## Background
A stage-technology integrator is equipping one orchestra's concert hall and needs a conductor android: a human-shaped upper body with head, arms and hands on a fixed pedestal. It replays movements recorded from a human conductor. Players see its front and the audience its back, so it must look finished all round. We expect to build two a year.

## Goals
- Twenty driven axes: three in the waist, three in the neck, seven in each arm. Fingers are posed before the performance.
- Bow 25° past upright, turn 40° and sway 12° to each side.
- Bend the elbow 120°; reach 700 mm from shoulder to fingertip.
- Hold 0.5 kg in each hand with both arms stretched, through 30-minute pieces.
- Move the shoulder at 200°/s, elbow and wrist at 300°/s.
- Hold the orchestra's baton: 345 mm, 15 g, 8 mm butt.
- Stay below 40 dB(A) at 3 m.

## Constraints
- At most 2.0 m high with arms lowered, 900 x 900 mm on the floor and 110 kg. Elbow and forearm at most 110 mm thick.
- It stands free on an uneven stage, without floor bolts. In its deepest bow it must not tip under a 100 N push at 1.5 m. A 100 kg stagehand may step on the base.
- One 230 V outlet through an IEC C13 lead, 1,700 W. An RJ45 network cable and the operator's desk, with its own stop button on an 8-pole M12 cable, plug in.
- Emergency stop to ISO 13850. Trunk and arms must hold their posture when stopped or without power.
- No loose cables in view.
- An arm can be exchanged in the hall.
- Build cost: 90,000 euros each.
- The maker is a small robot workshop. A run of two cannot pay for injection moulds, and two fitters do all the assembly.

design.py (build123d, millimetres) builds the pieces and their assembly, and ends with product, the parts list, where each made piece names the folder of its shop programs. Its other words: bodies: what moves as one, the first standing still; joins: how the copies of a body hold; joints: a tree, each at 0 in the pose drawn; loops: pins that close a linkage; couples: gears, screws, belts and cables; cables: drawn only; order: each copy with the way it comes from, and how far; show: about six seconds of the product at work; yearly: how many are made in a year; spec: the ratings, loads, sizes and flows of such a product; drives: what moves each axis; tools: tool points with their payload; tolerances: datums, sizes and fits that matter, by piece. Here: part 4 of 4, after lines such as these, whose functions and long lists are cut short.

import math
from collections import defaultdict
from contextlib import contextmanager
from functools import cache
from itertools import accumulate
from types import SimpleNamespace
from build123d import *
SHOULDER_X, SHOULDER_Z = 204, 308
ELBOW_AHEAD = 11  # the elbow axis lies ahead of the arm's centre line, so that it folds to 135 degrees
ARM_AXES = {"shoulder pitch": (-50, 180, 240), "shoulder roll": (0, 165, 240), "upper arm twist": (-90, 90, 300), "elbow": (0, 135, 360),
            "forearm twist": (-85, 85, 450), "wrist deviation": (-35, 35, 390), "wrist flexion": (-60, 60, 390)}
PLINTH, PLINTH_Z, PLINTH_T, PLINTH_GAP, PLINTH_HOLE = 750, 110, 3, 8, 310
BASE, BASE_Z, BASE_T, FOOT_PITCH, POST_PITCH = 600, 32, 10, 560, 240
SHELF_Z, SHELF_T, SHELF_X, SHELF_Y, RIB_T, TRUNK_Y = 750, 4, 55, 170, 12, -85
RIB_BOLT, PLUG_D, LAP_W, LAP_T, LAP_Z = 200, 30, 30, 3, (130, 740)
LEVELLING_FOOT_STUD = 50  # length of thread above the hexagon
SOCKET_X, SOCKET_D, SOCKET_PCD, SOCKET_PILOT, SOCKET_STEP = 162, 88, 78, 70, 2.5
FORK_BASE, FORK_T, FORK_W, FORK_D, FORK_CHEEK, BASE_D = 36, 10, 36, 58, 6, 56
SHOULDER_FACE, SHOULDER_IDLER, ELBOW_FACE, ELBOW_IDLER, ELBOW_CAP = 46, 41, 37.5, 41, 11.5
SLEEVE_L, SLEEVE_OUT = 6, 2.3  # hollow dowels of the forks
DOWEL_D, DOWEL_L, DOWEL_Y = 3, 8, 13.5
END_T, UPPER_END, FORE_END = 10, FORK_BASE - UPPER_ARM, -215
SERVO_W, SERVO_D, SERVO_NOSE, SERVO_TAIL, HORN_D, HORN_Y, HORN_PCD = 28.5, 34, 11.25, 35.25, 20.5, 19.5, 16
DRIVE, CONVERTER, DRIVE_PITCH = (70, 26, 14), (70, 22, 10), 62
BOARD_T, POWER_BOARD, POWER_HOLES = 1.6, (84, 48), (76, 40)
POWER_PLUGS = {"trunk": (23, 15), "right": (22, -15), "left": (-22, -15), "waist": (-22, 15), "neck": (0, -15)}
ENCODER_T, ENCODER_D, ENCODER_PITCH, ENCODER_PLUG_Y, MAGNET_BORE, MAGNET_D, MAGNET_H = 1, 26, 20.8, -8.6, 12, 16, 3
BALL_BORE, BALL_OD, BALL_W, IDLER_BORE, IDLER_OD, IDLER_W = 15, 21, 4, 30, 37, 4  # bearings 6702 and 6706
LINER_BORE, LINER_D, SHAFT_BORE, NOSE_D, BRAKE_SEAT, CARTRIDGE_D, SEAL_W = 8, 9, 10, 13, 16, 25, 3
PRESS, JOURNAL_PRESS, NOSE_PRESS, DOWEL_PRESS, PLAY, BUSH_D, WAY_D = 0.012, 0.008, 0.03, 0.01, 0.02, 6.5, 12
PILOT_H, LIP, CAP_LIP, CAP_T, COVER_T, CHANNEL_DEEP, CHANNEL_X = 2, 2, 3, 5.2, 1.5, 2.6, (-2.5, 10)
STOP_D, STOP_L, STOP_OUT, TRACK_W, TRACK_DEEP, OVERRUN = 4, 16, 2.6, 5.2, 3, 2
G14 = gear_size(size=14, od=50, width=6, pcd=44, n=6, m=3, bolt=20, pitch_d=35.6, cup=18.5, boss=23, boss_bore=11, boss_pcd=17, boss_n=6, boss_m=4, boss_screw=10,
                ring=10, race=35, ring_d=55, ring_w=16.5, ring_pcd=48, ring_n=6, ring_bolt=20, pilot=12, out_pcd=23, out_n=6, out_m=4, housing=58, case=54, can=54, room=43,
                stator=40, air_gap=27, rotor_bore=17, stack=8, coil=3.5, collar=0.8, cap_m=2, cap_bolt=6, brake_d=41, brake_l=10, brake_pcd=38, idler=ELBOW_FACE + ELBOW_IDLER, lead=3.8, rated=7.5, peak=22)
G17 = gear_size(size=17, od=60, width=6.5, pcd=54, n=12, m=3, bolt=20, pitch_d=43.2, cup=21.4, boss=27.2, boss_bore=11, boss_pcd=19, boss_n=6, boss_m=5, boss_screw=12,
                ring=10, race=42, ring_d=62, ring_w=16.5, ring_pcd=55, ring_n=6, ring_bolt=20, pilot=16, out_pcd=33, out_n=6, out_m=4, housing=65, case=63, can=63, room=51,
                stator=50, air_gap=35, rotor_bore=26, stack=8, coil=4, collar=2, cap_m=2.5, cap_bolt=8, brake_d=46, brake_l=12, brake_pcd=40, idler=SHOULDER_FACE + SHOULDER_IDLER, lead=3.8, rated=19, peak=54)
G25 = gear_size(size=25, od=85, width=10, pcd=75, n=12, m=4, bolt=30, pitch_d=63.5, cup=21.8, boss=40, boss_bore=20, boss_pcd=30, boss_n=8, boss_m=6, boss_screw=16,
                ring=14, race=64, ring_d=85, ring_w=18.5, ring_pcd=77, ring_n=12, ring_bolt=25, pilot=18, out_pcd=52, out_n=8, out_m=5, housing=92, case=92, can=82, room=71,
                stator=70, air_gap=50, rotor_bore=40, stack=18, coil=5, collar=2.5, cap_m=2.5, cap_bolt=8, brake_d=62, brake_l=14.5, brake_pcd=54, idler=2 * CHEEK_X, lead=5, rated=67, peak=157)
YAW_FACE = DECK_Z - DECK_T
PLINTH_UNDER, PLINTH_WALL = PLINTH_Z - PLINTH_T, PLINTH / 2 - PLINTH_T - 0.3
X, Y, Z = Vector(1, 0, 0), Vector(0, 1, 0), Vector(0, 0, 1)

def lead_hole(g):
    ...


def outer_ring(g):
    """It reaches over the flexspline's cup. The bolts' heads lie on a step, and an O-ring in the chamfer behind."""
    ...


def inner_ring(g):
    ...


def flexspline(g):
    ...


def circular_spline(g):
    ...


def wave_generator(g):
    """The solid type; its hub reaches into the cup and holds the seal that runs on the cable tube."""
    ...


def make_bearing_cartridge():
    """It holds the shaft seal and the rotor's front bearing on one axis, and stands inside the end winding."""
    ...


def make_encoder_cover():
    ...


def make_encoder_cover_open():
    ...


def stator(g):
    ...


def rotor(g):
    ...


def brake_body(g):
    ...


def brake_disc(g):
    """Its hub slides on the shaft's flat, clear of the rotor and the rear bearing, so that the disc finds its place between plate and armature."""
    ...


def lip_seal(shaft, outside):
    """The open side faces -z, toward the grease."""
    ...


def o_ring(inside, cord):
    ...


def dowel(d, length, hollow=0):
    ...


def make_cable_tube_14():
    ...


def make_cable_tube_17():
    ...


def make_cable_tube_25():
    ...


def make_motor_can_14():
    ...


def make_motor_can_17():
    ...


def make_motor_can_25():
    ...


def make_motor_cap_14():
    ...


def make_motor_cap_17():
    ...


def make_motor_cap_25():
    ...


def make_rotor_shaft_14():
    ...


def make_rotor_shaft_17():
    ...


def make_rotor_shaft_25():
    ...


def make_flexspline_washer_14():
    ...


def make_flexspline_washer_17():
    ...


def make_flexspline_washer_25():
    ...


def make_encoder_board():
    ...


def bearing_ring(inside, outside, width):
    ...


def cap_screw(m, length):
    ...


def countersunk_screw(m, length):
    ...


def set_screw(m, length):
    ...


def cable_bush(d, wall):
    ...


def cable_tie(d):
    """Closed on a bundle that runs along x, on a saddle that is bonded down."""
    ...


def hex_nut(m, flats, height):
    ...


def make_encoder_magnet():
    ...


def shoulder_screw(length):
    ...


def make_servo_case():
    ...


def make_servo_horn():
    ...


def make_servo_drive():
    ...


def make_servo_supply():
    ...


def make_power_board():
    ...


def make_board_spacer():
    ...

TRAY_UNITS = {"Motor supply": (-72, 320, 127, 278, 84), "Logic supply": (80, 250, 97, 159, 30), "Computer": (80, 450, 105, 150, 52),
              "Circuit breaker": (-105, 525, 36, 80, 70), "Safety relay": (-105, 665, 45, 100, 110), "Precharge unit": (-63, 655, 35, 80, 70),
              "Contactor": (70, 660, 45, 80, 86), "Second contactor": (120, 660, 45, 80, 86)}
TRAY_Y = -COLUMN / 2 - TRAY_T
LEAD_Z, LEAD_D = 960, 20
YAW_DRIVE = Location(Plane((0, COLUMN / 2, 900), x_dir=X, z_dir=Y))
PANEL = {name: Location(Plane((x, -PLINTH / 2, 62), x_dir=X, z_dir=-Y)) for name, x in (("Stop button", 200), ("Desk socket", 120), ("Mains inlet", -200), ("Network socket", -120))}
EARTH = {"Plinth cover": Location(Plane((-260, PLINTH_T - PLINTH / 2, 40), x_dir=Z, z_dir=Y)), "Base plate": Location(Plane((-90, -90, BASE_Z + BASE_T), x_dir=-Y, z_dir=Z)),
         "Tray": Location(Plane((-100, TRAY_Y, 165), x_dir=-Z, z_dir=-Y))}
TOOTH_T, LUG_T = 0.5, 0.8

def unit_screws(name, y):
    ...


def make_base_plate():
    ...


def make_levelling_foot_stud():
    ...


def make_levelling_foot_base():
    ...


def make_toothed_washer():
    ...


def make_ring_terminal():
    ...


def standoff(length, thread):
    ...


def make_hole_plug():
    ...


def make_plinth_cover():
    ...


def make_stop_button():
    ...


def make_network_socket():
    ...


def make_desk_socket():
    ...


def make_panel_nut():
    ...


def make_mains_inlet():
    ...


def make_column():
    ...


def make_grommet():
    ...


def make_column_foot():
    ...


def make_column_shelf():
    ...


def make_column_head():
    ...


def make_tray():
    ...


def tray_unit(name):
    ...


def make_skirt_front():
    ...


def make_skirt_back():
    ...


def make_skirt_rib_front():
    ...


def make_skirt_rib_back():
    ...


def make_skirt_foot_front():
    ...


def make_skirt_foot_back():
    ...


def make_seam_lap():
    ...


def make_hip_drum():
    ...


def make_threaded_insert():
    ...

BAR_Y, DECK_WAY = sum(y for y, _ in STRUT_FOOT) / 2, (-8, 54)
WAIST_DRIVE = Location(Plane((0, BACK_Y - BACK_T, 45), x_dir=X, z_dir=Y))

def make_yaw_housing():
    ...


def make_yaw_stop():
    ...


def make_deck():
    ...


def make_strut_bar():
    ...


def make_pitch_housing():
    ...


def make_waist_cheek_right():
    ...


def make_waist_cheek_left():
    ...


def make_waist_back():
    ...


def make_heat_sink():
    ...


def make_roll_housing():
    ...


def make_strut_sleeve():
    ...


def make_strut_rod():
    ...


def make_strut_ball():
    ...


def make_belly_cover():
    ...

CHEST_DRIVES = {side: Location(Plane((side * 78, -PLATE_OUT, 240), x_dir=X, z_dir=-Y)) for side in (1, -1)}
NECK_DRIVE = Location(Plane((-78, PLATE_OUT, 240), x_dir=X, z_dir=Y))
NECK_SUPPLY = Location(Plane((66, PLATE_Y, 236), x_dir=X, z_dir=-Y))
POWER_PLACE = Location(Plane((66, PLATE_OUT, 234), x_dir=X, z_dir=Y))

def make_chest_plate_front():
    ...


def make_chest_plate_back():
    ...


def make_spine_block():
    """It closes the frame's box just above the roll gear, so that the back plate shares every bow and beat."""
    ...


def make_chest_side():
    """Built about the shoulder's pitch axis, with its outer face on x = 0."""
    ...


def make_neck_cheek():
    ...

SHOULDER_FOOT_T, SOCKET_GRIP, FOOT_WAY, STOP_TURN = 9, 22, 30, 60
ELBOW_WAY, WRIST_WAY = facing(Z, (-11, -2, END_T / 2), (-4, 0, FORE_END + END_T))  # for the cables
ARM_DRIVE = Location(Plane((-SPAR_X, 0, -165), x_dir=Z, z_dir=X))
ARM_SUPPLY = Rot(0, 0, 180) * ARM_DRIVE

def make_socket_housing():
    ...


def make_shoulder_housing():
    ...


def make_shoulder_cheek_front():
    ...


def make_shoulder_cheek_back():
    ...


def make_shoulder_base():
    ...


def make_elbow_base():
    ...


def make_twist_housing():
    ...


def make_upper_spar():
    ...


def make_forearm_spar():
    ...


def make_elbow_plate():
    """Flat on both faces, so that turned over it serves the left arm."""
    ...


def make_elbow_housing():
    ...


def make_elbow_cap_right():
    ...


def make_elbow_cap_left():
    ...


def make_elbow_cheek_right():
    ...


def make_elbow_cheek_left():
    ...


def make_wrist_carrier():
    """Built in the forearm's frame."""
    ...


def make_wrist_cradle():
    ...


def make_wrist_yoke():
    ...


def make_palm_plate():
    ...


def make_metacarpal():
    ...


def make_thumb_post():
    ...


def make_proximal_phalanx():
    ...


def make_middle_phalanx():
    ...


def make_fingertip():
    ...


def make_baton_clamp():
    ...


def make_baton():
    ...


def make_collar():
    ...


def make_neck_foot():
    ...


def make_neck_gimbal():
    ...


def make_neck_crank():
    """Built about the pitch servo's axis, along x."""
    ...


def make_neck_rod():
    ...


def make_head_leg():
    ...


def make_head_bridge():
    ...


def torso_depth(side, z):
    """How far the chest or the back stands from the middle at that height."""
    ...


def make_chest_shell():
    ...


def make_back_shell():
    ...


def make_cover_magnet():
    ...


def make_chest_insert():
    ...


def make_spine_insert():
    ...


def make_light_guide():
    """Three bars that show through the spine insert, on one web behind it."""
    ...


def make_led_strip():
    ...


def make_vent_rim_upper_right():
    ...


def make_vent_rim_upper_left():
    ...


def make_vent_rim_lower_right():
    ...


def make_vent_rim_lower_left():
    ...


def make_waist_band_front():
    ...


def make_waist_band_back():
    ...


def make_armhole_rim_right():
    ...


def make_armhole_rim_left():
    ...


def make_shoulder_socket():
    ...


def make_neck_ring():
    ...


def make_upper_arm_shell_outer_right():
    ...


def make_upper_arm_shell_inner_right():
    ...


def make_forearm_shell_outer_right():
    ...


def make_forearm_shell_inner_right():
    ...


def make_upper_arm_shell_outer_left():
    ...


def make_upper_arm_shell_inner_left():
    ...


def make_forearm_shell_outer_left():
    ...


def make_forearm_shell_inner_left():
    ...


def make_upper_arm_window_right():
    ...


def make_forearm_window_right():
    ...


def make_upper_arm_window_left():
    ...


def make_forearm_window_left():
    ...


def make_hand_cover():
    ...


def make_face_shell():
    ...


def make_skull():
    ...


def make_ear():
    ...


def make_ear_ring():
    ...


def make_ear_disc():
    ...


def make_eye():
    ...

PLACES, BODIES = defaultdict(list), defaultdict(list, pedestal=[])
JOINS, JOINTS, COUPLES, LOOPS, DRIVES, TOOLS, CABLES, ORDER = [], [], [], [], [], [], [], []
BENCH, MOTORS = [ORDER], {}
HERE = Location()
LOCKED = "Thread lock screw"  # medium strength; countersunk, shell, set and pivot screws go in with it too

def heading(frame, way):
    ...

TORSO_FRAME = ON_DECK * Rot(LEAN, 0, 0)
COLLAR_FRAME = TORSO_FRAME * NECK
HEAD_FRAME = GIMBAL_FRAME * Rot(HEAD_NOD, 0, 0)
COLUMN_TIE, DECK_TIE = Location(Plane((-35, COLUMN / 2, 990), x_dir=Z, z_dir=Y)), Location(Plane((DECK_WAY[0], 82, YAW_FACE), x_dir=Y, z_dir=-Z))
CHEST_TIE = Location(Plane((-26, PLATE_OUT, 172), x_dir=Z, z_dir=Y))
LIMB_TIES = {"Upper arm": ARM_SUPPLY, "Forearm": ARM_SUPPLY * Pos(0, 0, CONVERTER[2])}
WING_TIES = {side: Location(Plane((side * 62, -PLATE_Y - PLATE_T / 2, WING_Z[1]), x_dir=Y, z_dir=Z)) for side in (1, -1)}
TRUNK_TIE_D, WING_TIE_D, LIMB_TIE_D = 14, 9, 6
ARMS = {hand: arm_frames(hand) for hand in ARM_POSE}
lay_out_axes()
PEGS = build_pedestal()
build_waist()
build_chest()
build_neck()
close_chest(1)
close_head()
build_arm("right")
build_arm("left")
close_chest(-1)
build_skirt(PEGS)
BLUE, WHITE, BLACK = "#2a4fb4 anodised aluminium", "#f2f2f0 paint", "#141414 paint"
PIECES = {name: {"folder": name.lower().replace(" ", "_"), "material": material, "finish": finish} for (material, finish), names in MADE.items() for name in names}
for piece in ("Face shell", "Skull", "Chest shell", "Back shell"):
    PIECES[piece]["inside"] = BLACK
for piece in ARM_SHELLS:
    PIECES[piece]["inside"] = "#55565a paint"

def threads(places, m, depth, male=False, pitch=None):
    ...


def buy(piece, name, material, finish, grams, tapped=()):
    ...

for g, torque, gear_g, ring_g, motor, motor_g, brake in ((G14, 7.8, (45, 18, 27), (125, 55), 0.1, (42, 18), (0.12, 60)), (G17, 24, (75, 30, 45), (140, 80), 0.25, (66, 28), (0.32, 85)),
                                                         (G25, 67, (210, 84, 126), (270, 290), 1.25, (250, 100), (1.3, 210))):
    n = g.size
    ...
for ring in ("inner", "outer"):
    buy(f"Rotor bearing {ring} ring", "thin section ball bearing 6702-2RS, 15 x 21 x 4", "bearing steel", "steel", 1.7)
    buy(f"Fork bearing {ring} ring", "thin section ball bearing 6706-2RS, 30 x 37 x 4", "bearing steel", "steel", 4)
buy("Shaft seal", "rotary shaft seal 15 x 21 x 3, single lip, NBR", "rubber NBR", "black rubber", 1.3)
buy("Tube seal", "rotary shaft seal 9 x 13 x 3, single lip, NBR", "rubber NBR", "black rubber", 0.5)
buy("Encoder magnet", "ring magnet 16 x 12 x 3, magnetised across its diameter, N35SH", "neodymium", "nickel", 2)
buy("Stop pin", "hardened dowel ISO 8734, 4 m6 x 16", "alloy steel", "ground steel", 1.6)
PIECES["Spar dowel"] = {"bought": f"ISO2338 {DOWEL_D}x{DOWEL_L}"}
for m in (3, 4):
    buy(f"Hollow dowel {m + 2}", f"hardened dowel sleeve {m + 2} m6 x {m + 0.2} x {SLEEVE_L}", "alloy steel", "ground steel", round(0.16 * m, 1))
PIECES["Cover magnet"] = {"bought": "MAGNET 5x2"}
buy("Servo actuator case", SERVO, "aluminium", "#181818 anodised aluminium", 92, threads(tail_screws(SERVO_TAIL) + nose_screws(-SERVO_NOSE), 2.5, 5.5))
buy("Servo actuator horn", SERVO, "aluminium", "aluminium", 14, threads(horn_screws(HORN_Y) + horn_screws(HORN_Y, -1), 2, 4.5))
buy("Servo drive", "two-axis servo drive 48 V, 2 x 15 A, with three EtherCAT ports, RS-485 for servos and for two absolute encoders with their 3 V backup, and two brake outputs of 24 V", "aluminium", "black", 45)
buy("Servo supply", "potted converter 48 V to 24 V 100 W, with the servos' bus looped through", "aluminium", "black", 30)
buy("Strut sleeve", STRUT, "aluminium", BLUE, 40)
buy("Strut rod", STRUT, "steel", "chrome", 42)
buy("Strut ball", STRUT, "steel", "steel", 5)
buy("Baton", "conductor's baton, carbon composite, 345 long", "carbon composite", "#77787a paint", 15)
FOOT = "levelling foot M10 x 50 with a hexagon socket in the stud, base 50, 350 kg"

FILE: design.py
buy("Levelling foot stud", FOOT, "zinc steel", "zinc steel", 46.7, threads([Pos(0, 0, LEVELLING_FOOT_STUD)], 10, LEVELLING_FOOT_STUD, True))
buy("Levelling foot base", FOOT, "pa6", "black plastic", 10.5)
buy("Toothed washer", "toothed lock washer DIN 6798 A, 4.3", "spring steel", "zinc steel", 0.1)
buy("Ring terminal", "crimp ring terminal M4, bare, 1.5-2.5 mm2", "copper, tinned", "tin", 0.7)
PIECES["Earth nut"] = {"bought": "ISO4032 M4"}
PIECES["Lock nut"] = {"bought": "ISO4035 M10"}
buy("Plinth post", "hexagon standoff M6, male and female, 65 long", "steel", "zinc steel", 42, threads([HERE], 6, 10, True) + threads([Pos(0, 0, PLINTH_UNDER - BASE_Z - BASE_T)], 6, 14))
buy("Skirt bolt", f"hexagon standoff M6, male and female, {RIB_BOLT} long", "steel", "zinc steel", 135, threads([HERE], 6, RIB_T + SHELF_T, True))
buy("Hole plug", f"snap-in hole plug for a hole of {PLUG_D} in a wall of {PLINTH_T}", "PA6", "#f2f2f0 plastic", 2)
PIECES["Threaded insert"] = {"bought": "INSERT M6x10"}
buy("Grommet", "open grommet for a hole of 20 in a wall of 3", "rubber EPDM", "black rubber", 2)
for d, wall in ((BUSH_D, 5.5), (BUSH_D, 6), (LINER_D, FORK_T), (WAY_D, END_T)):
    buy(f"Cable bush {d}x{wall}", f"plain insulating bush {d} x {d - 1} x {wall}", "PA6", "black plastic", round(0.002 * d * wall, 2))
for d in (LIMB_TIE_D, WING_TIE_D, TRUNK_TIE_D):
    buy(f"Cable tie {d}", f"cable tie 2.5 x 100 on a bonded saddle, closed on {d}", "PA6", "black plastic", 0.1 * d)
buy("LED strip", "self-adhesive LED strip 24 V 0.8 W, white, 10 x 84", "polyimide", "white plastic", 1)  # armhole rims and ear rings are left unlit
buy("Board spacer", "spacer sleeve 6 x 3.3 x 5", "PA6", "white plastic", 0.2)
buy("Stop button", "emergency stop button 22 mm with guard collar, two opening contacts, 24 V", "PA6", "#c0281e plastic", 80, threads([HERE], 22, 12, True, 1))
buy("Network socket", "panel socket RJ45, 22 mm", "PA6", "black plastic", 25, threads([HERE], 22, 12, True, 1))
buy("Desk socket", "panel socket M12, 8 poles, in a 22 mm adapter", "PA6", "black plastic", 25, threads([HERE], 22, 12, True, 1))
buy("Panel nut", "panel nut M22 x 1", "PA6", "black plastic", 2, threads([Pos(0, 0, -PLINTH_T)], 22, 5, False, 1))
buy("Mains inlet", "IEC C14 inlet with filter, fuse and switch, 250 V 10 A", "PA6", "black plastic", 70)
CONTACTOR = "safety contactor 48 V DC 40 A with a mirror contact, coil 24 V"
for piece, name, finish, grams in (("Motor supply", "enclosed power supply 230 V to 48 V 1500 W, with fan and braking clamp", "aluminium", 3000), ("Logic supply", "enclosed power supply 230 V to 24 V 150 W", "aluminium", 520),
                                   ("Computer", "fanless real-time computer 24 V 25 W, EtherCAT master", "black", 950), ("Safety relay", "two-channel safety relay 24 V with off delay, feedback loop and monitored reset", "yellow plastic", 300),
                                   ("Contactor", CONTACTOR, "grey plastic", 400), ("Second contactor", CONTACTOR, "grey plastic", 400),
                                   ("Precharge unit", "inrush limiter 48 V DC 40 A, 10 ohm with bypass relay", "grey plastic", 150), ("Circuit breaker", "two-pole circuit breaker 60 V DC 16 A", "grey plastic", 220)):
    buy(piece, name, "steel", finish, grams, threads(unit_screws(piece, TRAY_Y), 4, 7))
for length in (6, 10):
    buy(f"Pivot screw 4x{length}", f"shoulder bolt with hexagon recess, shoulder 4 by {length}, thread M3, class 12.9", "alloy steel", "blackened steel", 2, threads([Pos(0, 0, -length)], 3, 4.5, True))
for piece in PLACES:
    kind, _, size = piece.rpartition(" ")
    if standard := {"Earth screw": "ISO4762", LOCKED: "ISO4762", "Shell screw": "ISO4762", "Countersunk screw": "ISO10642", "Set screw": "ISO4026"}.get(kind):
        PIECES[piece] = {"bought": f"{standard} {size}", "finish": WHITE if kind == "Shell screw" else "steel"}


# ================================================================ cables
GREY, RED, DARK = "grey plastic", "#c0281e plastic", "black plastic"
# Diameters: trunk 2 x 2.5 mm2; feed 2 x 1.5; branch 2 x 1; screened EtherCAT cable; encoder lead of three screened pairs AWG 32; servo lead 2 x 0.34 with a bus pair.
# A motor's lead (g.lead) holds three phases of 0.5 mm2 (1 in size 25) and the brake's pair.
TRUNK_D, FEED_D, BRANCH_D, BUS_D, SENSE_D, SERVO_LEAD_D = 7, 6, 5, 4.5, 2.4, 3.5
# Through the joints of an arm run loose high-flex wires: 48 V and its return in 1 mm2, and the bus's two screened pairs. Diameter, colour, place in a flat row, and place in a round bundle.
HARNESS = ((1.7, RED, -2.85, (-0.9, 1)), (1.7, DARK, -1.15, (0.9, 1)), (2, GREY, 0.7, (-1.05, -0.9)), (2, GREY, 2.7, (1.05, -0.9)))
ROLL_LEADS = (1.4, 1.4, 1.4, 1.6)  # the roll motor's three phases and its brake's pair, which join them in the pitch joint's bore
BUNDLE_R, ROW_X, SPRING_R = 2.7, 5.9, (17.8, 25.6)
SPRING_MEAN, SPRING_PITCH = 21.3, 2  # a coil's mean radius in the middle of its joint's range, which sets its length, and the step from turn to turn
OVER_YAW = {"trunk": (-3.4, 0), "motor": (2.6, -3), "bus": (2.9, 1.9), "encoder": (-1.6, -5)}  # places in the bundle


def way(frame, body, *points):
    return [(body, (frame * Pos(*p)).position) for p in points]


def cable(d, *ways, finish="black rubber"):
    """A cable through the corners of its ways, each rounded to a radius of about three diameters; a point that brings its own direction is no corner."""
    corners = [corner for w in ways for corner in w]
    runs = [b[1] - a[1] for a, b in zip(corners, corners[1:])]
    through = [(*corners[0], runs[0])]
    for k, (before, (body, at, *along), after) in enumerate(zip(runs, corners[1:], runs[1:])):
        cut = min(3.2 * d * math.tan(math.radians(before.get_angle(after) / 2)) + 0.2, before.length * (0.48 if k else 0.96), after.length * (0.48 if k < len(runs) - 2 else 0.96))
        through += [(body, at, *along)] if along else [(body, at - before.normalized() * cut, before), (body, at + after.normalized() * cut, after)]
    through.append((*corners[-1], runs[-1]))
    CABLES.append({"d": d, "finish": finish, "through": [[body, [round(v, 2) for v in at], [round(v, 3) for v in run.normalized()]] for body, at, run in through]})


def terminal(unit, end, x, far):
    """From a terminal in the upper (1) or lower (-1) strip of a unit on the tray, out to the height far."""
    middle, z, _, height, depth = TRAY_UNITS[unit]
    return way(HERE, "pedestal", *((middle + x, TRAY_Y - depth + 5, level) for level in (z + end * (height / 2 - 12), far)))


def socket(drive, body, column, row, lift=28):
    return way(drive, body, *((12 * column - 18, 8 * row, z) for z in (DRIVE[2] - 4, lift)))


def board_plug(name, lift=30):
    return way(TORSO_FRAME * POWER_PLACE, "chest", *((*POWER_PLUGS[name], z) for z in (5 + BOARD_T, lift)))


def motor_cable(name, out, *ways):
    """From a joint's windings and brake to its drive."""
    m = MOTORS[name]
    hole = lead_hole(m.g)[0].position
    cable(m.g.lead, way(m.at, m.body, (0, 2.5 - m.g.stator / 2, hole.Z), (0, hole.Y - out, hole.Z)), *ways)


def encoder_cable(name, out, *ways):
    """From the encoder's plug down into the cap's channel as bare cores, and on from there in its screen and jacket."""
    m = MOTORS[name]
    plug, low, edge = m.g.board + ENCODER_T + 0.9, m.g.floor - CHANNEL_DEEP / 2, -ENCODER_D / 2 - 2.1
    cable(1.2, way(m.at, m.body, (0, ENCODER_PLUG_Y - 1.5, plug), (0, edge, plug), (0, edge, low), (0, edge - 5, low)))
    cable(SENSE_D, way(m.at, m.body, (0, edge - 5, low), (0, -m.g.can / 2 - out, low)), *ways)


def supply_socket(unit, body, end, lift, y=0):
    return way(unit, body, *((21 * end, y, z) for z in (CONVERTER[2] - 4, lift)))


def earth_wire(piece, *ways):
    cable(2.4, way(EARTH[piece], "pedestal", (9, 0, TOOTH_T + 2), (36, 0, TOOTH_T + 2)), *ways, finish="#9bb52a plastic")


def over_the_yaw(name):
    """Up through the column's tie, in a free belly to the deck's tie, and through the deck."""
    u, v = OVER_YAW[name]
    x, lift = DECK_WAY[0] + u, 2 + TRUNK_TIE_D / 2 + v
    return (way(COLUMN_TIE, "pedestal", (-32, u, lift), (30, u, lift)) + way(HERE, "pedestal", (u - 32, 120 + v, 1038), (u + 26, 120 + v, 1068))
            + way(HERE, "deck", (x, 114 + v, YAW_FACE - lift), (x, DECK_WAY[1] - 3 - v, YAW_FACE - lift)))


def over_the_waist(name):
    """Round the pitch motor and beside the chest plate, clear of the belly cover in a full bow, to the chest's tie."""
    u, v = OVER_YAW[name]
    lift = 2 + TRUNK_TIE_D / 2 + v
    return (way(HERE, "deck", (DECK_WAY[0] + u, DECK_WAY[1] - 3 - v, 1205)) + way(TORSO_FRAME, "waist", (u - 45, 30 + v, 72))
            + way(TORSO_FRAME * CHEST_TIE, "chest", (-54, u - 19, lift), (-20, u, lift), (24, u, lift)))


def wire_pedestal():
    def run(*points):
        return way(HERE, "pedestal", *points)

    def inlet(x, y, far):
        return way(PANEL["Mains inlet"], "pedestal", (x, y, -45), (x, y, -far))

    cable(7, inlet(10, 0, 130), terminal("Motor supply", -1, 50, 62)[::-1])
    earth_wire("Plinth cover", inlet(-16, 6, 70)[::-1])
    earth_wire("Base plate", inlet(-16, -6, 90)[::-1])
    earth_wire("Tray", run((-100, TRAY_Y - 2.5, 75)), inlet(-8, 6, 110)[::-1])
    cable(6, terminal("Motor supply", -1, 27, 150), run((-45, -100, 135)), terminal("Logic supply", -1, -20, 135)[::-1])
    cable(4, way(PANEL["Stop button"], "pedestal", (0, 0, -48), (0, 0, -100)), run((20, -144, 62), (20, -146, 600)), terminal("Safety relay", -1, -8, 600)[::-1])
    cable(5, way(PANEL["Desk socket"], "pedestal", (0, 0, -28), (0, 0, -90)), run((13, -140, 62), (13, -140, 592)), terminal("Safety relay", -1, 0, 592)[::-1])
    cable(5, way(PANEL["Network socket"], "pedestal", (0, 0, -28), (0, 0, -70)), run((5, -144, 62), (5, -144, 350)), terminal("Computer", -1, -20, 350)[::-1], finish=GREY)
    cable(4, terminal("Logic supply", 1, 20, 340), terminal("Computer", -1, 20, 365)[::-1])
    cable(4, terminal("Logic supply", 1, -35, 340), run((12, -100, 380), (12, -100, 730)), terminal("Safety relay", 1, 10, 730)[::-1])
    cable(3, terminal("Safety relay", -1, 8, 607), terminal("Computer", 1, 20, 570)[::-1])
    cable(7, terminal("Motor supply", 1, 42, 471), terminal("Circuit breaker", -1, 0, 471)[::-1])
    cable(7, terminal("Circuit breaker", 1, 0, 600), terminal("Second contactor", -1, 8, 578)[::-1])
    cable(7, terminal("Second contactor", -1, -8, 598), terminal("Contactor", -1, -8, 598)[::-1])
    cable(7, terminal("Contactor", -1, 8, 588), terminal("Precharge unit", -1, 0, 590)[::-1])
    for x, unit, level in ((-10, "Second contactor", 742), (0, "Contactor", 736)):  # a coil and a mirror contact each
        cable(4, terminal("Safety relay", 1, x, level), terminal(unit, 1, 0, level)[::-1])
    cable(FEED_D, terminal("Precharge unit", 1, 7, 712), run((8, TRUNK_Y - 4, 716), (8, TRUNK_Y - 4, 800), (85, -84, 830), (85, 110, 850)), socket(YAW_DRIVE, "pedestal", 3, 1, 50)[::-1])
    cable(5, terminal("Computer", 1, -20, 538), run((0, TRUNK_Y + 7, 600), (0, TRUNK_Y + 7, 812), (-85, -78, 842), (-85, 100, 860)), socket(YAW_DRIVE, "pedestal", 0, 1, 40)[::-1], finish=GREY)
    motor_cable("waist yaw", 18, run((-1, 38, LEAD_Z + 30), (-1, 38, LEAD_Z + 1.5), (-1, 98, LEAD_Z + 1.5)), socket(YAW_DRIVE, "pedestal", 2, -1, 38)[::-1])
    encoder_cable("waist yaw", 6, run((3, 45, LEAD_Z + 20), (3, 45, LEAD_Z - 1.5), (3, 88, LEAD_Z - 1.5)), socket(YAW_DRIVE, "pedestal", 3, -1)[::-1])
    motor_cable("waist pitch", 19, way(HERE, "deck", (DECK_WAY[0] + 2.6, DECK_WAY[1], 1160)), over_the_yaw("motor")[::-1], socket(YAW_DRIVE, "pedestal", 1, -1, 30)[::-1])
    encoder_cable("waist pitch", 17, way(HERE, "deck", (DECK_WAY[0] - 1.6, DECK_WAY[1] + 2, 1160)), over_the_yaw("encoder")[::-1], socket(YAW_DRIVE, "pedestal", 0, -1, 24)[::-1])
    cable(TRUNK_D, terminal("Precharge unit", 1, -5, 720), run((-6, TRUNK_Y - 4, 724), (-6, TRUNK_Y - 4, 800), (-95, -88, 830), (-95, 72, 890), (-38, 70, 925)), over_the_yaw("trunk"), over_the_waist("trunk"),
          way(TORSO_FRAME, "chest", (10, 84, 200)), board_plug("trunk", 46)[::-1])
    cable(BUS_D, socket(YAW_DRIVE, "pedestal", 1, 1, 52), over_the_yaw("bus"), over_the_waist("bus"), way(TORSO_FRAME, "chest", (-96, 74, 200)), socket(TORSO_FRAME * NECK_DRIVE, "chest", 0, 1, 36)[::-1], finish=GREY)


def chest_socket(side, outward, row):
    return socket(TORSO_FRAME * CHEST_DRIVES[side], "chest", 1.5 + side * outward, row)

def wire_chest():
    def run(*points, body="chest"):
        return way(TORSO_FRAME, body, *points)

    waist, neck, supply = TORSO_FRAME * WAIST_DRIVE, TORSO_FRAME * NECK_DRIVE, TORSO_FRAME * NECK_SUPPLY
    cable(BRANCH_D, board_plug("waist"), run((10, 62, 203), (10, -6, 203), (46, -18, 198), (54, -40, 150)), run((52, -43, 98), (42, -24, 58), body="waist"), socket(waist, "waist", 3, -1, 38)[::-1])
    cable(BUS_D, socket(neck, "chest", 1, 1), run((-72, 66, 206), (-6, 62, 200), (-6, -4, 200), (38, -10, 196), (49, -34, 150)), run((52, -37, 94), (36, -18, 57), body="waist"), socket(waist, "waist", 2, -1, 38)[::-1], finish=GREY)
    cable(BUS_D, socket(neck, "chest", 2, 1), run((-12, 64, 214), (-12, -66, 214)), chest_socket(-1, -0.5, -1)[::-1], finish=GREY)
    cable(BUS_D, chest_socket(-1, -1.5, 1), chest_socket(1, -1.5, 1)[::-1], finish=GREY)
    for x, finish in ((-1, RED), (1, DARK)):  # the LED strip's two leads, long enough to lift its insert off
        cable(1.2, run((2 * x, 8 - torso_depth(-1, 190), 190), (2 * x, -88, 190), (34 + x, -80, 170), (2 + x, -50, 209), (2 + x, 80, 209), (x - 84, 76, 262)), socket(neck * Pos(x, 0, 0), "chest", 1, -1, 34)[::-1], finish=finish)
    motor_cable("waist roll", 16, run((-44, -30, 58), body="waist"), socket(waist, "waist", 0, -1)[::-1])
    encoder_cable("waist roll", 10, run((-46, -66, 70), (-44, -44, 68), (-30, -32, 54), body="waist"), socket(waist, "waist", 1, -1, 31)[::-1])
    cable(BRANCH_D, board_plug("neck", 40), run((-20, 76, 226)), socket(neck, "chest", 3, 1, 36)[::-1])
    motor_cable("neck yaw", 30, run((-10, -54, 325), (-10, -54, 250), (-10, 66, 250)), socket(neck, "chest", 3, -1)[::-1])
    encoder_cable("neck yaw", 24, run((-13.5, -48, 305), (-13.5, -48, 246), (-13.5, 72, 246)), socket(neck, "chest", 2, -1, 34)[::-1])
    cable(SERVO_LEAD_D, socket(neck, "chest", 0, -1, 42), run((-12, 80, 242), (-8, -4, 242)), supply_socket(supply, "chest", -1, 32)[::-1])
    cable(SERVO_LEAD_D, supply_socket(supply, "chest", 1, 40), run((10, -10, 250), (10, 56, 250), (10, 56, 300)), way(COLLAR_FRAME, "chest", (10, 36, -62)), way(COLLAR_FRAME, "collar", (0, 36, -28), (0, 36, 8), (0, SERVO_D / 2, 8)))
    cable(SERVO_LEAD_D, way(COLLAR_FRAME, "collar", (8, SERVO_D / 2, 12), (8, 36, 12)), way(HEAD_FRAME, "head", (8, 38, 40), (8, 42, 70), (8, 68, 125), (8, 36, 130), (8, 34, 95), (8, SERVO_W / 2, 95)))


def clock_spring(name, fork, notch, k):
    """In along the cap's channel, a turn and a half round its hub, and out at the idler cheek's notch; the coil winds and unwinds through the joint's whole range. k is the wire's place in the row."""
    m = MOTORS[name]
    g, x, start, out = m.g, ROW_X + k, 328 + 6 * k, (m.at.inverse() * notch).position
    low, z, end = g.floor - CHANNEL_DEEP / 2, (g.floor + g.idler) / 2 + k, math.degrees(math.atan2(out.Y, out.X))
    wrap = (end - start) % 360 + 360 - 25
    steps, joint = round(wrap / 50), next(j for j in JOINTS if j["name"] == name)
    middle = wrap + Vector(joint["axis"]).dot(Vector(heading(m.at, Z))) * sum(joint["range"]) / 2
    radii = [SPRING_R[0], *(SPRING_MEAN * middle / wrap + SPRING_PITCH * wrap / 360 * (i / steps - 0.5) for i in range(1, steps + 1))]
    turns = [(m.at * Rot(0, 0, start + wrap * i / steps), r) for i, r in enumerate(radii)]
    return (way(m.at, m.body, (x, -g.can / 2 - 6, low), (x, -22, low), (x + 1.5, -16.5, min(z, g.floor + 3.5)))
            + [(m.body if 2 * i < steps else fork, (at * Pos(r, 0, z)).position, Vector(heading(at, Y))) for i, (at, r) in enumerate(turns)]
            + way(m.at * Rot(0, 0, end), fork, (SPRING_R[1], 0, z)))


def down_the_twist(name, base, fork, limb, at, body, wire):
    """Along the groove of the fork's base, through the twist joint's cable tube, and by the limb's tie to its drive."""
    _, _, k, (u, v) = wire
    g, tie_at = MOTORS[name].g, at * LIMB_TIES[limb]
    out, level, lift = -ELBOW_IDLER + (g.idler - g.floor) / 2 - k, v + 0.7 - FORK_BASE, 2 + LIMB_TIE_D / 2 + v
    return (way(base, fork, (u, out, level), (u, 1.1 + v, level), (u, 1.1 + v, -FORK_BASE - FORK_T - G14.end + 8)) + way(at, body, (-v, u, -135))
            + way(tie_at, body, (14, u, lift), (-18 - v, u, lift)) + socket(at * ARM_DRIVE * Pos(-v, -u, 0), body, 0, 1, 20)[::-1])


def wire_arm(hand):
    f, shoulder, upper, fore = ARMS[hand], f"{hand} shoulder", f"{hand} upper arm", f"{hand} forearm"
    s, upper_drive, fore_drive, supply = f.s, f.upper * ARM_DRIVE, f.fore * ARM_DRIVE, f.fore * ARM_SUPPLY
    roll, elbow = f"{hand} shoulder roll", f"{hand} elbow"

    def run(*points):
        return way(TORSO_FRAME, "chest", *((s * x, y, z) for x, y, z in points))

    def through_the_pitch(place, outward, row):
        """From the chest's drive by the wing's tie, through the pitch joint's cable tube, and along the slot in the shoulder's foot. place counts round the bundle; the encoder's lead lies in its middle."""
        r, angle = (0, 0) if place is None else (BUNDLE_R, math.radians(45 * place))
        u, v, tie_at = r * math.cos(angle), r * math.sin(angle), WING_TIES[s].position
        slot, level = f.drum * Rot(-FOOT_WAY, 0, 0) * Pos(SOCKET_X - SHOULDER_X, 0, 0), tie_at.Z + 2 + WING_TIE_D / 2 + v
        return (socket(TORSO_FRAME * CHEST_DRIVES[s] * Pos(u, v / 2, 0), "chest", 1.5 + s * outward, row, 26) + run((abs(tie_at.X) + u, -62 - v, level), (abs(tie_at.X) + u, -20, level), (55 + u, v, SHOULDER_Z - 14))
                + way(slot, shoulder, (-G17.end - 12, u, v), (4.5 + u, u, v), (4.5 + u, -24, v)))

    level = 232 - 8 * s
    cable(BRANCH_D, board_plug(hand, 30 + 2 * s), run((4, 68, level), (4, -66, level)), chest_socket(s, -1.5, -1)[::-1])
    motor_cable(f"{hand} shoulder pitch", 34, chest_socket(s, 1.5, -s)[::-1])
    encoder_cable(f"{hand} shoulder pitch", 34, chest_socket(s, 1.5, s)[::-1])
    encoder_cable(roll, 7, through_the_pitch(None, 0.5, s)[::-1])
    for k, d in enumerate(ROLL_LEADS):
        z = lead_hole(G17)[0].position.Z + 1.1 * (k - 1.5)
        cable(d, way(MOTORS[roll].at, shoulder, (0, 2.5 - G17.stator / 2, z), (0, -G17.can / 2 - 2.5, z), (8, -G17.can / 2 - 1.5, z)), through_the_pitch(k - 1.5, 0.5, -s)[-2::-1])
    for place, wire in enumerate(HARNESS):
        d, finish, k, (u, v) = wire
        cable(d, through_the_pitch(place + 2.5, -0.5, 1), clock_spring(roll, f"{hand} shoulder fork", f.fork * Pos(0, 0, -FORK_D / 2), k),
              down_the_twist(roll, f.shoulder_base, f"{hand} shoulder fork", "Upper arm", f.upper, upper, wire), finish=finish)
        x, y = ELBOW_WAY.position.X - 2.4 - v, s * ELBOW_WAY.position.Y + u
        cable(d, socket(upper_drive * Pos(v, u, 0), upper, 0, -1, 24), way(f.upper, upper, (x + 8, y + 4, -215), (x, y, -235), (x, y, UPPER_END - 4.5 + v)),
              clock_spring(elbow, f"{hand} elbow fork", f.cheeks * Pos(0, -0.75 * s * ELBOW_AHEAD, -FORK_D / 2), k), down_the_twist(elbow, f.elbow_base, f"{hand} elbow fork", "Forearm", f.fore, fore, wire), finish=finish)
    for name, frame, drive, body in ((f"{hand} upper arm twist", f.upper, upper_drive, upper), (f"{hand} forearm twist", f.fore, fore_drive, fore)):
        motor_cable(name, 7.5, way(frame, body, (0, 32, -145)), socket(drive, body, 2, -1)[::-1])
        encoder_cable(name, 3, way(frame, body, (4, 28, -136)), socket(drive, body, 3, -1, 24)[::-1])
    x, y = ELBOW_WAY.position.X, s * ELBOW_WAY.position.Y
    motor_cable(elbow, 5, way(f.upper, upper, (x + 2.6, y - 1.9 * s, UPPER_END - 1), (x + 2.6, y - 1.9 * s, -222), (2, -10, -205)), socket(upper_drive, upper, 1, 1, 30)[::-1])
    encoder_cable(elbow, 6, way(f.upper, upper, (x + 2, y + 2.8 * s, UPPER_END - 5), (x + 2, y + 2.8 * s, -222), (8, -14, -200)), socket(upper_drive, upper, 2, 1, 36)[::-1])
    cable(SERVO_LEAD_D, socket(fore_drive, fore, 3, 1, 22), supply_socket(supply, fore, 1, 17, 2.5)[::-1])
    cable(SERVO_LEAD_D, supply_socket(supply, fore, -1, 30), way(f.fore, fore, (-4, 0, -200), (-4, 0, -226), (18, 20, -226), (30, 21, -252), (30, SERVO_W / 2, -254)))
    cable(SERVO_LEAD_D, way(f.fore, fore, (30, -SERVO_W / 2, -254), (30, -21, -252), (19, -22, -226), (14, -23, -200), (-10, -23, -200), (-8, -21, -224)), way(f.cradle, f"{hand} wrist", (0, -8, 52), (0, -8, SERVO_TAIL)))


wire_pedestal()
wire_chest()
wire_arm("right")
wire_arm("left")


def copies(piece, shape):
    return [place * shape for place in PLACES[piece]]


if __name__ == "__main__":
    assembly = Compound(children=[
        *copies("Base plate", make_base_plate()),  # Base plate
        *copies("Levelling foot stud", make_levelling_foot_stud()),  # Levelling foot stud
        *copies("Levelling foot base", make_levelling_foot_base()),  # Levelling foot base
        *copies("Lock nut", hex_nut(10, 16, 5)),  # Lock nut
        *copies("Plinth post", standoff(PLINTH_UNDER - BASE_Z - BASE_T, 10)),  # Plinth post
        *copies("Toothed washer", make_toothed_washer()),  # Toothed washer
        *copies("Ring terminal", make_ring_terminal()),  # Ring terminal
        *copies("Earth screw M4x8", cap_screw(4, 8)),  # Earth screw M4x8
        *copies("Plinth cover", make_plinth_cover()),  # Plinth cover
        *copies("Stop button", make_stop_button()),  # Stop button
        *copies("Panel nut", make_panel_nut()),  # Panel nut
        *copies("Desk socket", make_desk_socket()),  # Desk socket
        *copies("Network socket", make_network_socket()),  # Network socket
        *copies("Mains inlet", make_mains_inlet()),  # Mains inlet
        *copies("Earth nut", hex_nut(4, 7, 3.2)),  # Earth nut
        *copies("Thread lock screw M6x12", cap_screw(6, 12)),  # Thread lock screw M6x12
        *copies("Hole plug", make_hole_plug()),  # Hole plug
        *copies("Column foot", make_column_foot()),  # Column foot
        *copies("Column", make_column()),  # Column
        *copies("Column shelf", make_column_shelf()),  # Column shelf
        *copies("Column head", make_column_head()),  # Column head
        *copies("Thread lock screw M8x16", cap_screw(8, 16)),  # Thread lock screw M8x16
        *copies("Tray", make_tray()),  # Tray
        *copies("Motor supply", tray_unit("Motor supply")),  # Motor supply
        *copies("Logic supply", tray_unit("Logic supply")),  # Logic supply
        *copies("Computer", tray_unit("Computer")),  # Computer
        *copies("Circuit breaker", tray_unit("Circuit breaker")),  # Circuit breaker
        *copies("Safety relay", tray_unit("Safety relay")),  # Safety relay
        *copies("Precharge unit", tray_unit("Precharge unit")),  # Precharge unit
        *copies("Contactor", tray_unit("Contactor")),  # Contactor
        *copies("Second contactor", tray_unit("Second contactor")),  # Second contactor
        *copies("Thread lock screw M4x8", cap_screw(4, 8)),  # Thread lock screw M4x8
        *copies("Thread lock screw M3x6", cap_screw(3, 6)),  # Thread lock screw M3x6
        *copies("Servo drive", make_servo_drive()),  # Servo drive
        *copies("Thread lock screw M2.5x8", cap_screw(2.5, 8)),  # Thread lock screw M2.5x8
        *copies("Grommet", make_grommet()),  # Grommet
        *copies("Cable tie 14", cable_tie(14)),  # Cable tie 14
        *copies("Yaw housing", make_yaw_housing()),  # Yaw housing
        *copies("Circular spline 25", circular_spline(G25)),  # Circular spline 25
        *copies("O-ring 85x1.5", o_ring(85, 1.5)),  # O-ring 85x1.5
        *copies("Motor can 25", make_motor_can_25()),  # Motor can 25
        *copies("Cable bush 6.5x5.5", cable_bush(6.5, 5.5)),  # Cable bush 6.5x5.5
        *copies("Bearing cartridge", make_bearing_cartridge()),  # Bearing cartridge
        *copies("Shaft seal", lip_seal(BALL_BORE, BALL_OD)),  # Shaft seal
        *copies("Rotor bearing outer ring", bearing_ring(18.05, BALL_OD, BALL_W)),  # Rotor bearing outer ring
        *copies("Rotor bearing inner ring", bearing_ring(BALL_BORE, 17.95, BALL_W)),  # Rotor bearing inner ring
        *copies("Motor stator 25", stator(G25)),  # Motor stator 25
        *copies("Rotor shaft 25", make_rotor_shaft_25()),  # Rotor shaft 25
        *copies("Motor rotor 25", rotor(G25)),  # Motor rotor 25
        *copies("Wave generator 25", wave_generator(G25)),  # Wave generator 25
        *copies("Tube seal", lip_seal(LINER_D, NOSE_D)),  # Tube seal
        *copies("Brake body 25", brake_body(G25)),  # Brake body 25
        *copies("Brake disc 25", brake_disc(G25)),  # Brake disc 25
        *copies("Motor cap 25", make_motor_cap_25()),  # Motor cap 25
        *copies("Encoder magnet", make_encoder_magnet()),  # Encoder magnet
        *copies("Encoder board", make_encoder_board()),  # Encoder board
        *copies("Thread lock screw M2x4", cap_screw(2, 4)),  # Thread lock screw M2x4
        *copies("Encoder cover", make_encoder_cover()),  # Encoder cover
        *copies("Thread lock screw M4x30", cap_screw(4, 30)),  # Thread lock screw M4x30
        *copies("O-ring 83x1", o_ring(83, 1)),  # O-ring 83x1
        *copies("Output bearing 25 outer ring", outer_ring(G25)),  # Output bearing 25 outer ring
        *copies("Output bearing 25 inner ring", inner_ring(G25)),  # Output bearing 25 inner ring
        *copies("Flexspline 25", flexspline(G25)),  # Flexspline 25
        *copies("Flexspline washer 25", make_flexspline_washer_25()),  # Flexspline washer 25
        *copies("Thread lock screw M6x16", cap_screw(6, 16)),  # Thread lock screw M6x16
        *copies("Cable tube 25", make_cable_tube_25()),  # Cable tube 25
        *copies("Thread lock screw M4x25", cap_screw(4, 25)),  # Thread lock screw M4x25
        *copies("Yaw stop", make_yaw_stop()),  # Yaw stop
        *copies("Thread lock screw M6x20", cap_screw(6, 20)),  # Thread lock screw M6x20
        *copies("Deck", make_deck()),  # Deck
        *copies("Strut bar", make_strut_bar()),  # Strut bar
        *copies("Thread lock screw M4x12", cap_screw(4, 12)),  # Thread lock screw M4x12
        *copies("Thread lock screw M5x16", cap_screw(5, 16)),  # Thread lock screw M5x16
        *copies("Pitch housing", make_pitch_housing()),  # Pitch housing
        *copies("Waist cheek right", make_waist_cheek_right()),  # Waist cheek right
        *copies("Waist back", make_waist_back()),  # Waist back
        *copies("Heat sink", make_heat_sink()),  # Heat sink
        *copies("Thread lock screw M3x12", cap_screw(3, 12)),  # Thread lock screw M3x12
        *copies("Thread lock screw M4x20", cap_screw(4, 20)),  # Thread lock screw M4x20
        *copies("Fork bearing inner ring", bearing_ring(IDLER_BORE, 33.4, IDLER_W)),  # Fork bearing inner ring
        *copies("Fork bearing outer ring", bearing_ring(33.5, IDLER_OD, IDLER_W)),  # Fork bearing outer ring
        *copies("Waist cheek left", make_waist_cheek_left()),  # Waist cheek left
        *copies("Strut sleeve", make_strut_sleeve()),  # Strut sleeve
        *copies("Strut rod", make_strut_rod()),  # Strut rod
        *copies("Strut ball", make_strut_ball()),  # Strut ball
        *copies("Thread lock screw M5x25", cap_screw(5, 25)),  # Thread lock screw M5x25
        *copies("Belly cover", make_belly_cover()),  # Belly cover
        *copies("Hip drum", make_hip_drum()),  # Hip drum
        *copies("Threaded insert", make_threaded_insert()),  # Threaded insert
        *copies("Roll housing", make_roll_housing()),  # Roll housing
        *copies("Chest plate front", make_chest_plate_front()),  # Chest plate front
        *copies("Servo supply", make_servo_supply()),  # Servo supply
        *copies("Spine block", make_spine_block()),  # Spine block
        *copies("Thread lock screw M5x20", cap_screw(5, 20)),  # Thread lock screw M5x20
        *copies("Socket housing", make_socket_housing()),  # Socket housing
        *copies("Circular spline 17", circular_spline(G17)),  # Circular spline 17
        *copies("O-ring 60x1.5", o_ring(60, 1.5)),  # O-ring 60x1.5
        *copies("Motor can 17", make_motor_can_17()),  # Motor can 17
        *copies("Cable bush 6.5x6", cable_bush(6.5, 6)),  # Cable bush 6.5x6
        *copies("Motor stator 17", stator(G17)),  # Motor stator 17
        *copies("Rotor shaft 17", make_rotor_shaft_17()),  # Rotor shaft 17
        *copies("Motor rotor 17", rotor(G17)),  # Motor rotor 17
        *copies("Wave generator 17", wave_generator(G17)),  # Wave generator 17
        *copies("Brake body 17", brake_body(G17)),  # Brake body 17
        *copies("Brake disc 17", brake_disc(G17)),  # Brake disc 17
        *copies("Motor cap 17", make_motor_cap_17()),  # Motor cap 17
        *copies("Encoder cover open", make_encoder_cover_open()),  # Encoder cover open
        *copies("Thread lock screw M3x20", cap_screw(3, 20)),  # Thread lock screw M3x20
        *copies("O-ring 60x1", o_ring(60, 1)),  # O-ring 60x1
        *copies("Output bearing 17 outer ring", outer_ring(G17)),  # Output bearing 17 outer ring
        *copies("Output bearing 17 inner ring", inner_ring(G17)),  # Output bearing 17 inner ring
        *copies("Flexspline 17", flexspline(G17)),  # Flexspline 17
        *copies("Flexspline washer 17", make_flexspline_washer_17()),  # Flexspline washer 17
        *copies("Thread lock screw M5x12", cap_screw(5, 12)),  # Thread lock screw M5x12
        *copies("Cable tube 17", make_cable_tube_17()),  # Cable tube 17
        *copies("Chest side", make_chest_side()),  # Chest side
        *copies("Thread lock screw M5x8", cap_screw(5, 8)),  # Thread lock screw M5x8
        *copies("Twist housing", make_twist_housing()),  # Twist housing
        *copies("Circular spline 14", circular_spline(G14)),  # Circular spline 14
        *copies("O-ring 50x1.5", o_ring(50, 1.5)),  # O-ring 50x1.5
        *copies("Motor can 14", make_motor_can_14()),  # Motor can 14
        *copies("Motor stator 14", stator(G14)),  # Motor stator 14
        *copies("Rotor shaft 14", make_rotor_shaft_14()),  # Rotor shaft 14
        *copies("Motor rotor 14", rotor(G14)),  # Motor rotor 14
        *copies("Wave generator 14", wave_generator(G14)),  # Wave generator 14
        *copies("Brake body 14", brake_body(G14)),  # Brake body 14
        *copies("Brake disc 14", brake_disc(G14)),  # Brake disc 14
        *copies("Motor cap 14", make_motor_cap_14()),  # Motor cap 14
        *copies("Thread lock screw M2x8", cap_screw(2, 8)),  # Thread lock screw M2x8
        *copies("O-ring 53x1", o_ring(53, 1)),  # O-ring 53x1
        *copies("Output bearing 14 outer ring", outer_ring(G14)),  # Output bearing 14 outer ring
        *copies("Output bearing 14 inner ring", inner_ring(G14)),  # Output bearing 14 inner ring
        *copies("Stop pin", dowel(STOP_D, STOP_L)),  # Stop pin
        *copies("Flexspline 14", flexspline(G14)),  # Flexspline 14
        *copies("Flexspline washer 14", make_flexspline_washer_14()),  # Flexspline washer 14
        *copies("Thread lock screw M4x10", cap_screw(4, 10)),  # Thread lock screw M4x10
        *copies("Cable tube 14", make_cable_tube_14()),  # Cable tube 14
        *copies("Neck cheek", make_neck_cheek()),  # Neck cheek
        *copies("Countersunk screw M4x12", countersunk_screw(4, 12)),  # Countersunk screw M4x12
        *copies("Thread lock screw M3x16", cap_screw(3, 16)),  # Thread lock screw M3x16
        *copies("Chest plate back", make_chest_plate_back()),  # Chest plate back
        *copies("Cable tie 9", cable_tie(9)),  # Cable tie 9
        *copies("Board spacer", make_board_spacer()),  # Board spacer
        *copies("Power board", make_power_board()),  # Power board
        *copies("Neck ring", make_neck_ring()),  # Neck ring
        *copies("Shoulder socket", make_shoulder_socket()),  # Shoulder socket
        *copies("Armhole rim right", make_armhole_rim_right()),  # Armhole rim right
        *copies("Armhole rim left", make_armhole_rim_left()),  # Armhole rim left
        *copies("Collar", make_collar()),  # Collar
        *copies("Neck foot", make_neck_foot()),  # Neck foot
        *copies("Servo actuator case", make_servo_case()),  # Servo actuator case
        *copies("Servo actuator horn", make_servo_horn()),  # Servo actuator horn
        *copies("Thread lock screw M2.5x6", cap_screw(2.5, 6)),  # Thread lock screw M2.5x6
        *copies("Thread lock screw M3x10", cap_screw(3, 10)),  # Thread lock screw M3x10
        *copies("Neck gimbal", make_neck_gimbal()),  # Neck gimbal
        *copies("Thread lock screw M2x5", cap_screw(2, 5)),  # Thread lock screw M2x5
        *copies("Head bridge", make_head_bridge()),  # Head bridge
        *copies("Neck crank", make_neck_crank()),  # Neck crank
        *copies("Head leg", make_head_leg()),  # Head leg
        *copies("Pivot screw 4x6", shoulder_screw(6)),  # Pivot screw 4x6
        *copies("Neck rod", make_neck_rod()),  # Neck rod
        *copies("Pivot screw 4x10", shoulder_screw(10)),  # Pivot screw 4x10
        *copies("Chest shell", make_chest_shell()),  # Chest shell
        *copies("Waist band front", make_waist_band_front()),  # Waist band front
        *copies("Chest insert", make_chest_insert()),  # Chest insert
        *copies("Cover magnet", make_cover_magnet()),  # Cover magnet
        *copies("Face shell", make_face_shell()),  # Face shell
        *copies("Eye", make_eye()),  # Eye
        *copies("Skull", make_skull()),  # Skull
        *copies("Thread lock screw M3x8", cap_screw(3, 8)),  # Thread lock screw M3x8
        *copies("Ear", make_ear()),  # Ear
        *copies("Ear ring", make_ear_ring()),  # Ear ring
        *copies("Ear disc", make_ear_disc()),  # Ear disc
        *copies("Shoulder housing", make_shoulder_housing()),  # Shoulder housing
        *copies("Shoulder cheek front", make_shoulder_cheek_front()),  # Shoulder cheek front
        *copies("Spar dowel", dowel(DOWEL_D, DOWEL_L)),  # Spar dowel
        *copies("Shoulder base", make_shoulder_base()),  # Shoulder base
        *copies("Cable bush 9x10", cable_bush(9, 10)),  # Cable bush 9x10
        *copies("Hollow dowel 6", dowel(6, SLEEVE_L, 4.2)),  # Hollow dowel 6
        *copies("Upper spar", make_upper_spar()),  # Upper spar
        *copies("Countersunk screw M4x10", countersunk_screw(4, 10)),  # Countersunk screw M4x10
        *copies("Elbow housing", make_elbow_housing()),  # Elbow housing
        *copies("Elbow plate", make_elbow_plate()),  # Elbow plate
        *copies("Cable bush 12x10", cable_bush(12, 10)),  # Cable bush 12x10
        *copies("Thread lock screw M4x16", cap_screw(4, 16)),  # Thread lock screw M4x16
        *copies("Cable tie 6", cable_tie(6)),  # Cable tie 6
        *copies("Upper arm shell inner right", make_upper_arm_shell_inner_right()),  # Upper arm shell inner right
        *copies("Shell screw M2.5x6", cap_screw(2.5, 6)),  # Shell screw M2.5x6
        *copies("Elbow cap right", make_elbow_cap_right()),  # Elbow cap right
        *copies("Elbow base", make_elbow_base()),  # Elbow base
        *copies("Hollow dowel 5", dowel(5, SLEEVE_L, 3.2)),  # Hollow dowel 5
        *copies("Forearm spar", make_forearm_spar()),  # Forearm spar
        *copies("Wrist carrier", make_wrist_carrier()),  # Wrist carrier
        *copies("Wrist cradle", make_wrist_cradle()),  # Wrist cradle
        *copies("Palm plate", make_palm_plate()),  # Palm plate
        *copies("Thumb post", make_thumb_post()),  # Thumb post
        *copies("Baton clamp", make_baton_clamp()),  # Baton clamp
        *copies("Baton", make_baton()),  # Baton
        *copies("Set screw M3x3", set_screw(3, 3)),  # Set screw M3x3
        *copies("Metacarpal", make_metacarpal()),  # Metacarpal
        *copies("Proximal phalanx", make_proximal_phalanx()),  # Proximal phalanx
        *copies("Middle phalanx", make_middle_phalanx()),  # Middle phalanx
        *copies("Fingertip", make_fingertip()),  # Fingertip
        *copies("Wrist yoke", make_wrist_yoke()),  # Wrist yoke
        *copies("Hand cover", make_hand_cover()),  # Hand cover
        *copies("Thread lock screw M2x6", cap_screw(2, 6)),  # Thread lock screw M2x6
        *copies("Forearm shell inner right", make_forearm_shell_inner_right()),  # Forearm shell inner right
        *copies("Elbow cheek right", make_elbow_cheek_right()),  # Elbow cheek right
        *copies("Shoulder cheek back", make_shoulder_cheek_back()),  # Shoulder cheek back
        *copies("Upper arm shell outer right", make_upper_arm_shell_outer_right()),  # Upper arm shell outer right
        *copies("Upper arm window right", make_upper_arm_window_right()),  # Upper arm window right
        *copies("Forearm shell outer right", make_forearm_shell_outer_right()),  # Forearm shell outer right
        *copies("Forearm window right", make_forearm_window_right()),  # Forearm window right
        *copies("Upper arm shell inner left", make_upper_arm_shell_inner_left()),  # Upper arm shell inner left
        *copies("Elbow cap left", make_elbow_cap_left()),  # Elbow cap left
        *copies("Forearm shell inner left", make_forearm_shell_inner_left()),  # Forearm shell inner left
        *copies("Elbow cheek left", make_elbow_cheek_left()),  # Elbow cheek left
        *copies("Upper arm shell outer left", make_upper_arm_shell_outer_left()),  # Upper arm shell outer left
        *copies("Upper arm window left", make_upper_arm_window_left()),  # Upper arm window left
        *copies("Forearm shell outer left", make_forearm_shell_outer_left()),  # Forearm shell outer left
        *copies("Forearm window left", make_forearm_window_left()),  # Forearm window left
        *copies("Back shell", make_back_shell()),  # Back shell
        *copies("Waist band back", make_waist_band_back()),  # Waist band back
        *copies("Vent rim upper right", make_vent_rim_upper_right()),  # Vent rim upper right
        *copies("Vent rim upper left", make_vent_rim_upper_left()),  # Vent rim upper left
        *copies("Vent rim lower right", make_vent_rim_lower_right()),  # Vent rim lower right
        *copies("Vent rim lower left", make_vent_rim_lower_left()),  # Vent rim lower left
        *copies("Spine insert", make_spine_insert()),  # Spine insert
        *copies("Light guide", make_light_guide()),  # Light guide
        *copies("LED strip", make_led_strip()),  # LED strip
        *copies("Skirt front", make_skirt_front()),  # Skirt front
        *copies("Skirt rib front", make_skirt_rib_front()),  # Skirt rib front
        *copies("Skirt foot front", make_skirt_foot_front()),  # Skirt foot front
        *copies("Skirt bolt", standoff(RIB_BOLT, RIB_T + SHELF_T)),  # Skirt bolt
        *copies("Skirt back", make_skirt_back()),  # Skirt back
        *copies("Skirt rib back", make_skirt_rib_back()),  # Skirt rib back
        *copies("Skirt foot back", make_skirt_foot_back()),  # Skirt foot back
        *copies("Seam lap", make_seam_lap()),  # Seam lap
    ])

product = {
    "name": "EveR 6 conductor android robot",
    "yearly": 2,

    "pieces": PIECES,
    "bodies": dict(BODIES),
    "joins": JOINS,
    "joints": JOINTS,
    "loops": LOOPS,
    "couples": COUPLES,
    "drives": DRIVES,
    "tools": TOOLS,
    # 230 V 10 A: the fused and switched inlet feeds both supplies. Its earth goes to their earth terminals, and by wires of their own to studs on plinth cover, base plate and tray.
    # 48 V, 31 A at most, from the motor supply through the breaker (16 A), both contactors and the precharge unit; from there a feed (2 x 1.5 mm2) to the column's drive, and the trunk (2 x 2.5 mm2) to the power board, which fuses four branches.
    # Each drive makes its own logic and brake voltage from it, and passes it on to the next drive down the arm, or to the converter that gives its two servos 24 V 4 A.
    # 24 V 6 A from the logic supply: computer, safety relay and the contactors' coils.
    # EtherCAT: computer, column, chest front; from there to the heat sink's drive and to the left chest drive, and on to the right one. Down the arms its two pairs run beside the supply.
    # Stop: the plinth's button and the one on the operator's desk, which plugs into the desk socket with its reset key, lie in series in two channels. The desk is a console of its own and is left out.
    # The safety relay tells the computer to halt, and half a second later drops both contactors; all fourteen brakes close without current. It resets only when both mirror contacts report open.
    # Drives, each with an encoder input and a brake output for each axis: column: waist yaw and pitch. Heat sink: waist roll. Chest front: neck yaw, the bus of both neck servos, and the LED strip on a spare 24 V output.
    # Chest back, right and left: shoulder pitch and roll. Upper arms: upper arm twist and elbow. Forearms: forearm twist, and the bus of both wrist servos. The only fan is the motor supply's own.
    # Zero: each encoder gives its rotor's angle, which commutates the motor, and counts its turns on the drive's backup while the robot is off. It is set once, with level and square on the links; nothing homes. The servos know their angle.
    "cables": CABLES,
    "order": ORDER,
    "tolerances": {f"Rotor shaft {g.size}": {  # the wave generator's seat and both journals
        "general": "ISO 2768-mK", "datums": [[BALL_BORE / 2 + 0.5, 0, g.bearing + BALL_W], [BALL_BORE / 2, 0, g.bearing + BALL_W / 2]],
        "features": [{"at": [-d / 2, 0, z], "size": size, "ra": 0.8} for d, z, size in (
            (NOSE_D + NOSE_PRESS, g.seat + g.width / 2, "js6"), (BALL_BORE, g.bearing + BALL_W / 2, "h6"), (BALL_BORE + JOURNAL_PRESS, g.cap + BALL_W / 2, "js6"))]} for g in (G14, G17, G25)},
    "spec": {"grams": 86000, "volts": 230, "watts": 1700, "size": [None, None, 1815]},
    "show": [
        {"move": {"waist pitch": 25, "neck pitch": 15, "left elbow": -40}, "seconds": 1.2},
        {"move": {"waist pitch": 0, "neck pitch": -8, "left elbow": -15, "right shoulder pitch": 50, "right elbow": 25, "right wrist flexion": 15, "left shoulder pitch": 35, "left shoulder roll": 20, "left upper arm twist": -35}, "seconds": 1.1},
        {"move": {"right shoulder pitch": 10, "right elbow": -35, "right wrist flexion": -50, "right wrist deviation": -25, "neck pitch": 8, "left elbow": -50, "left wrist flexion": -50}, "seconds": 0.6},
        {"move": {"waist yaw": 25, "waist roll": 6, "neck yaw": 30, "neck pitch": 0, "right upper arm twist": 30, "right shoulder roll": -20, "right elbow": 5, "right forearm twist": 35, "right wrist flexion": -20,
                  "left forearm twist": 45, "left shoulder roll": 40, "left wrist deviation": -25}, "seconds": 1},
        {"move": {"waist yaw": -25, "waist roll": -6, "neck yaw": -35, "neck roll": 10, "right upper arm twist": -25, "right shoulder roll": 25, "right elbow": -25, "right forearm twist": -30, "right wrist deviation": 15,
                  "left shoulder pitch": 55, "left elbow": -25}, "seconds": 1.2},
        {"move": {**{f"{hand} {axis}": 0 for hand in ARMS for axis in ARM_AXES}, "waist yaw": 0, "waist roll": 0, "neck yaw": 0, "neck roll": 0}, "seconds": 1.1},
    ],
}
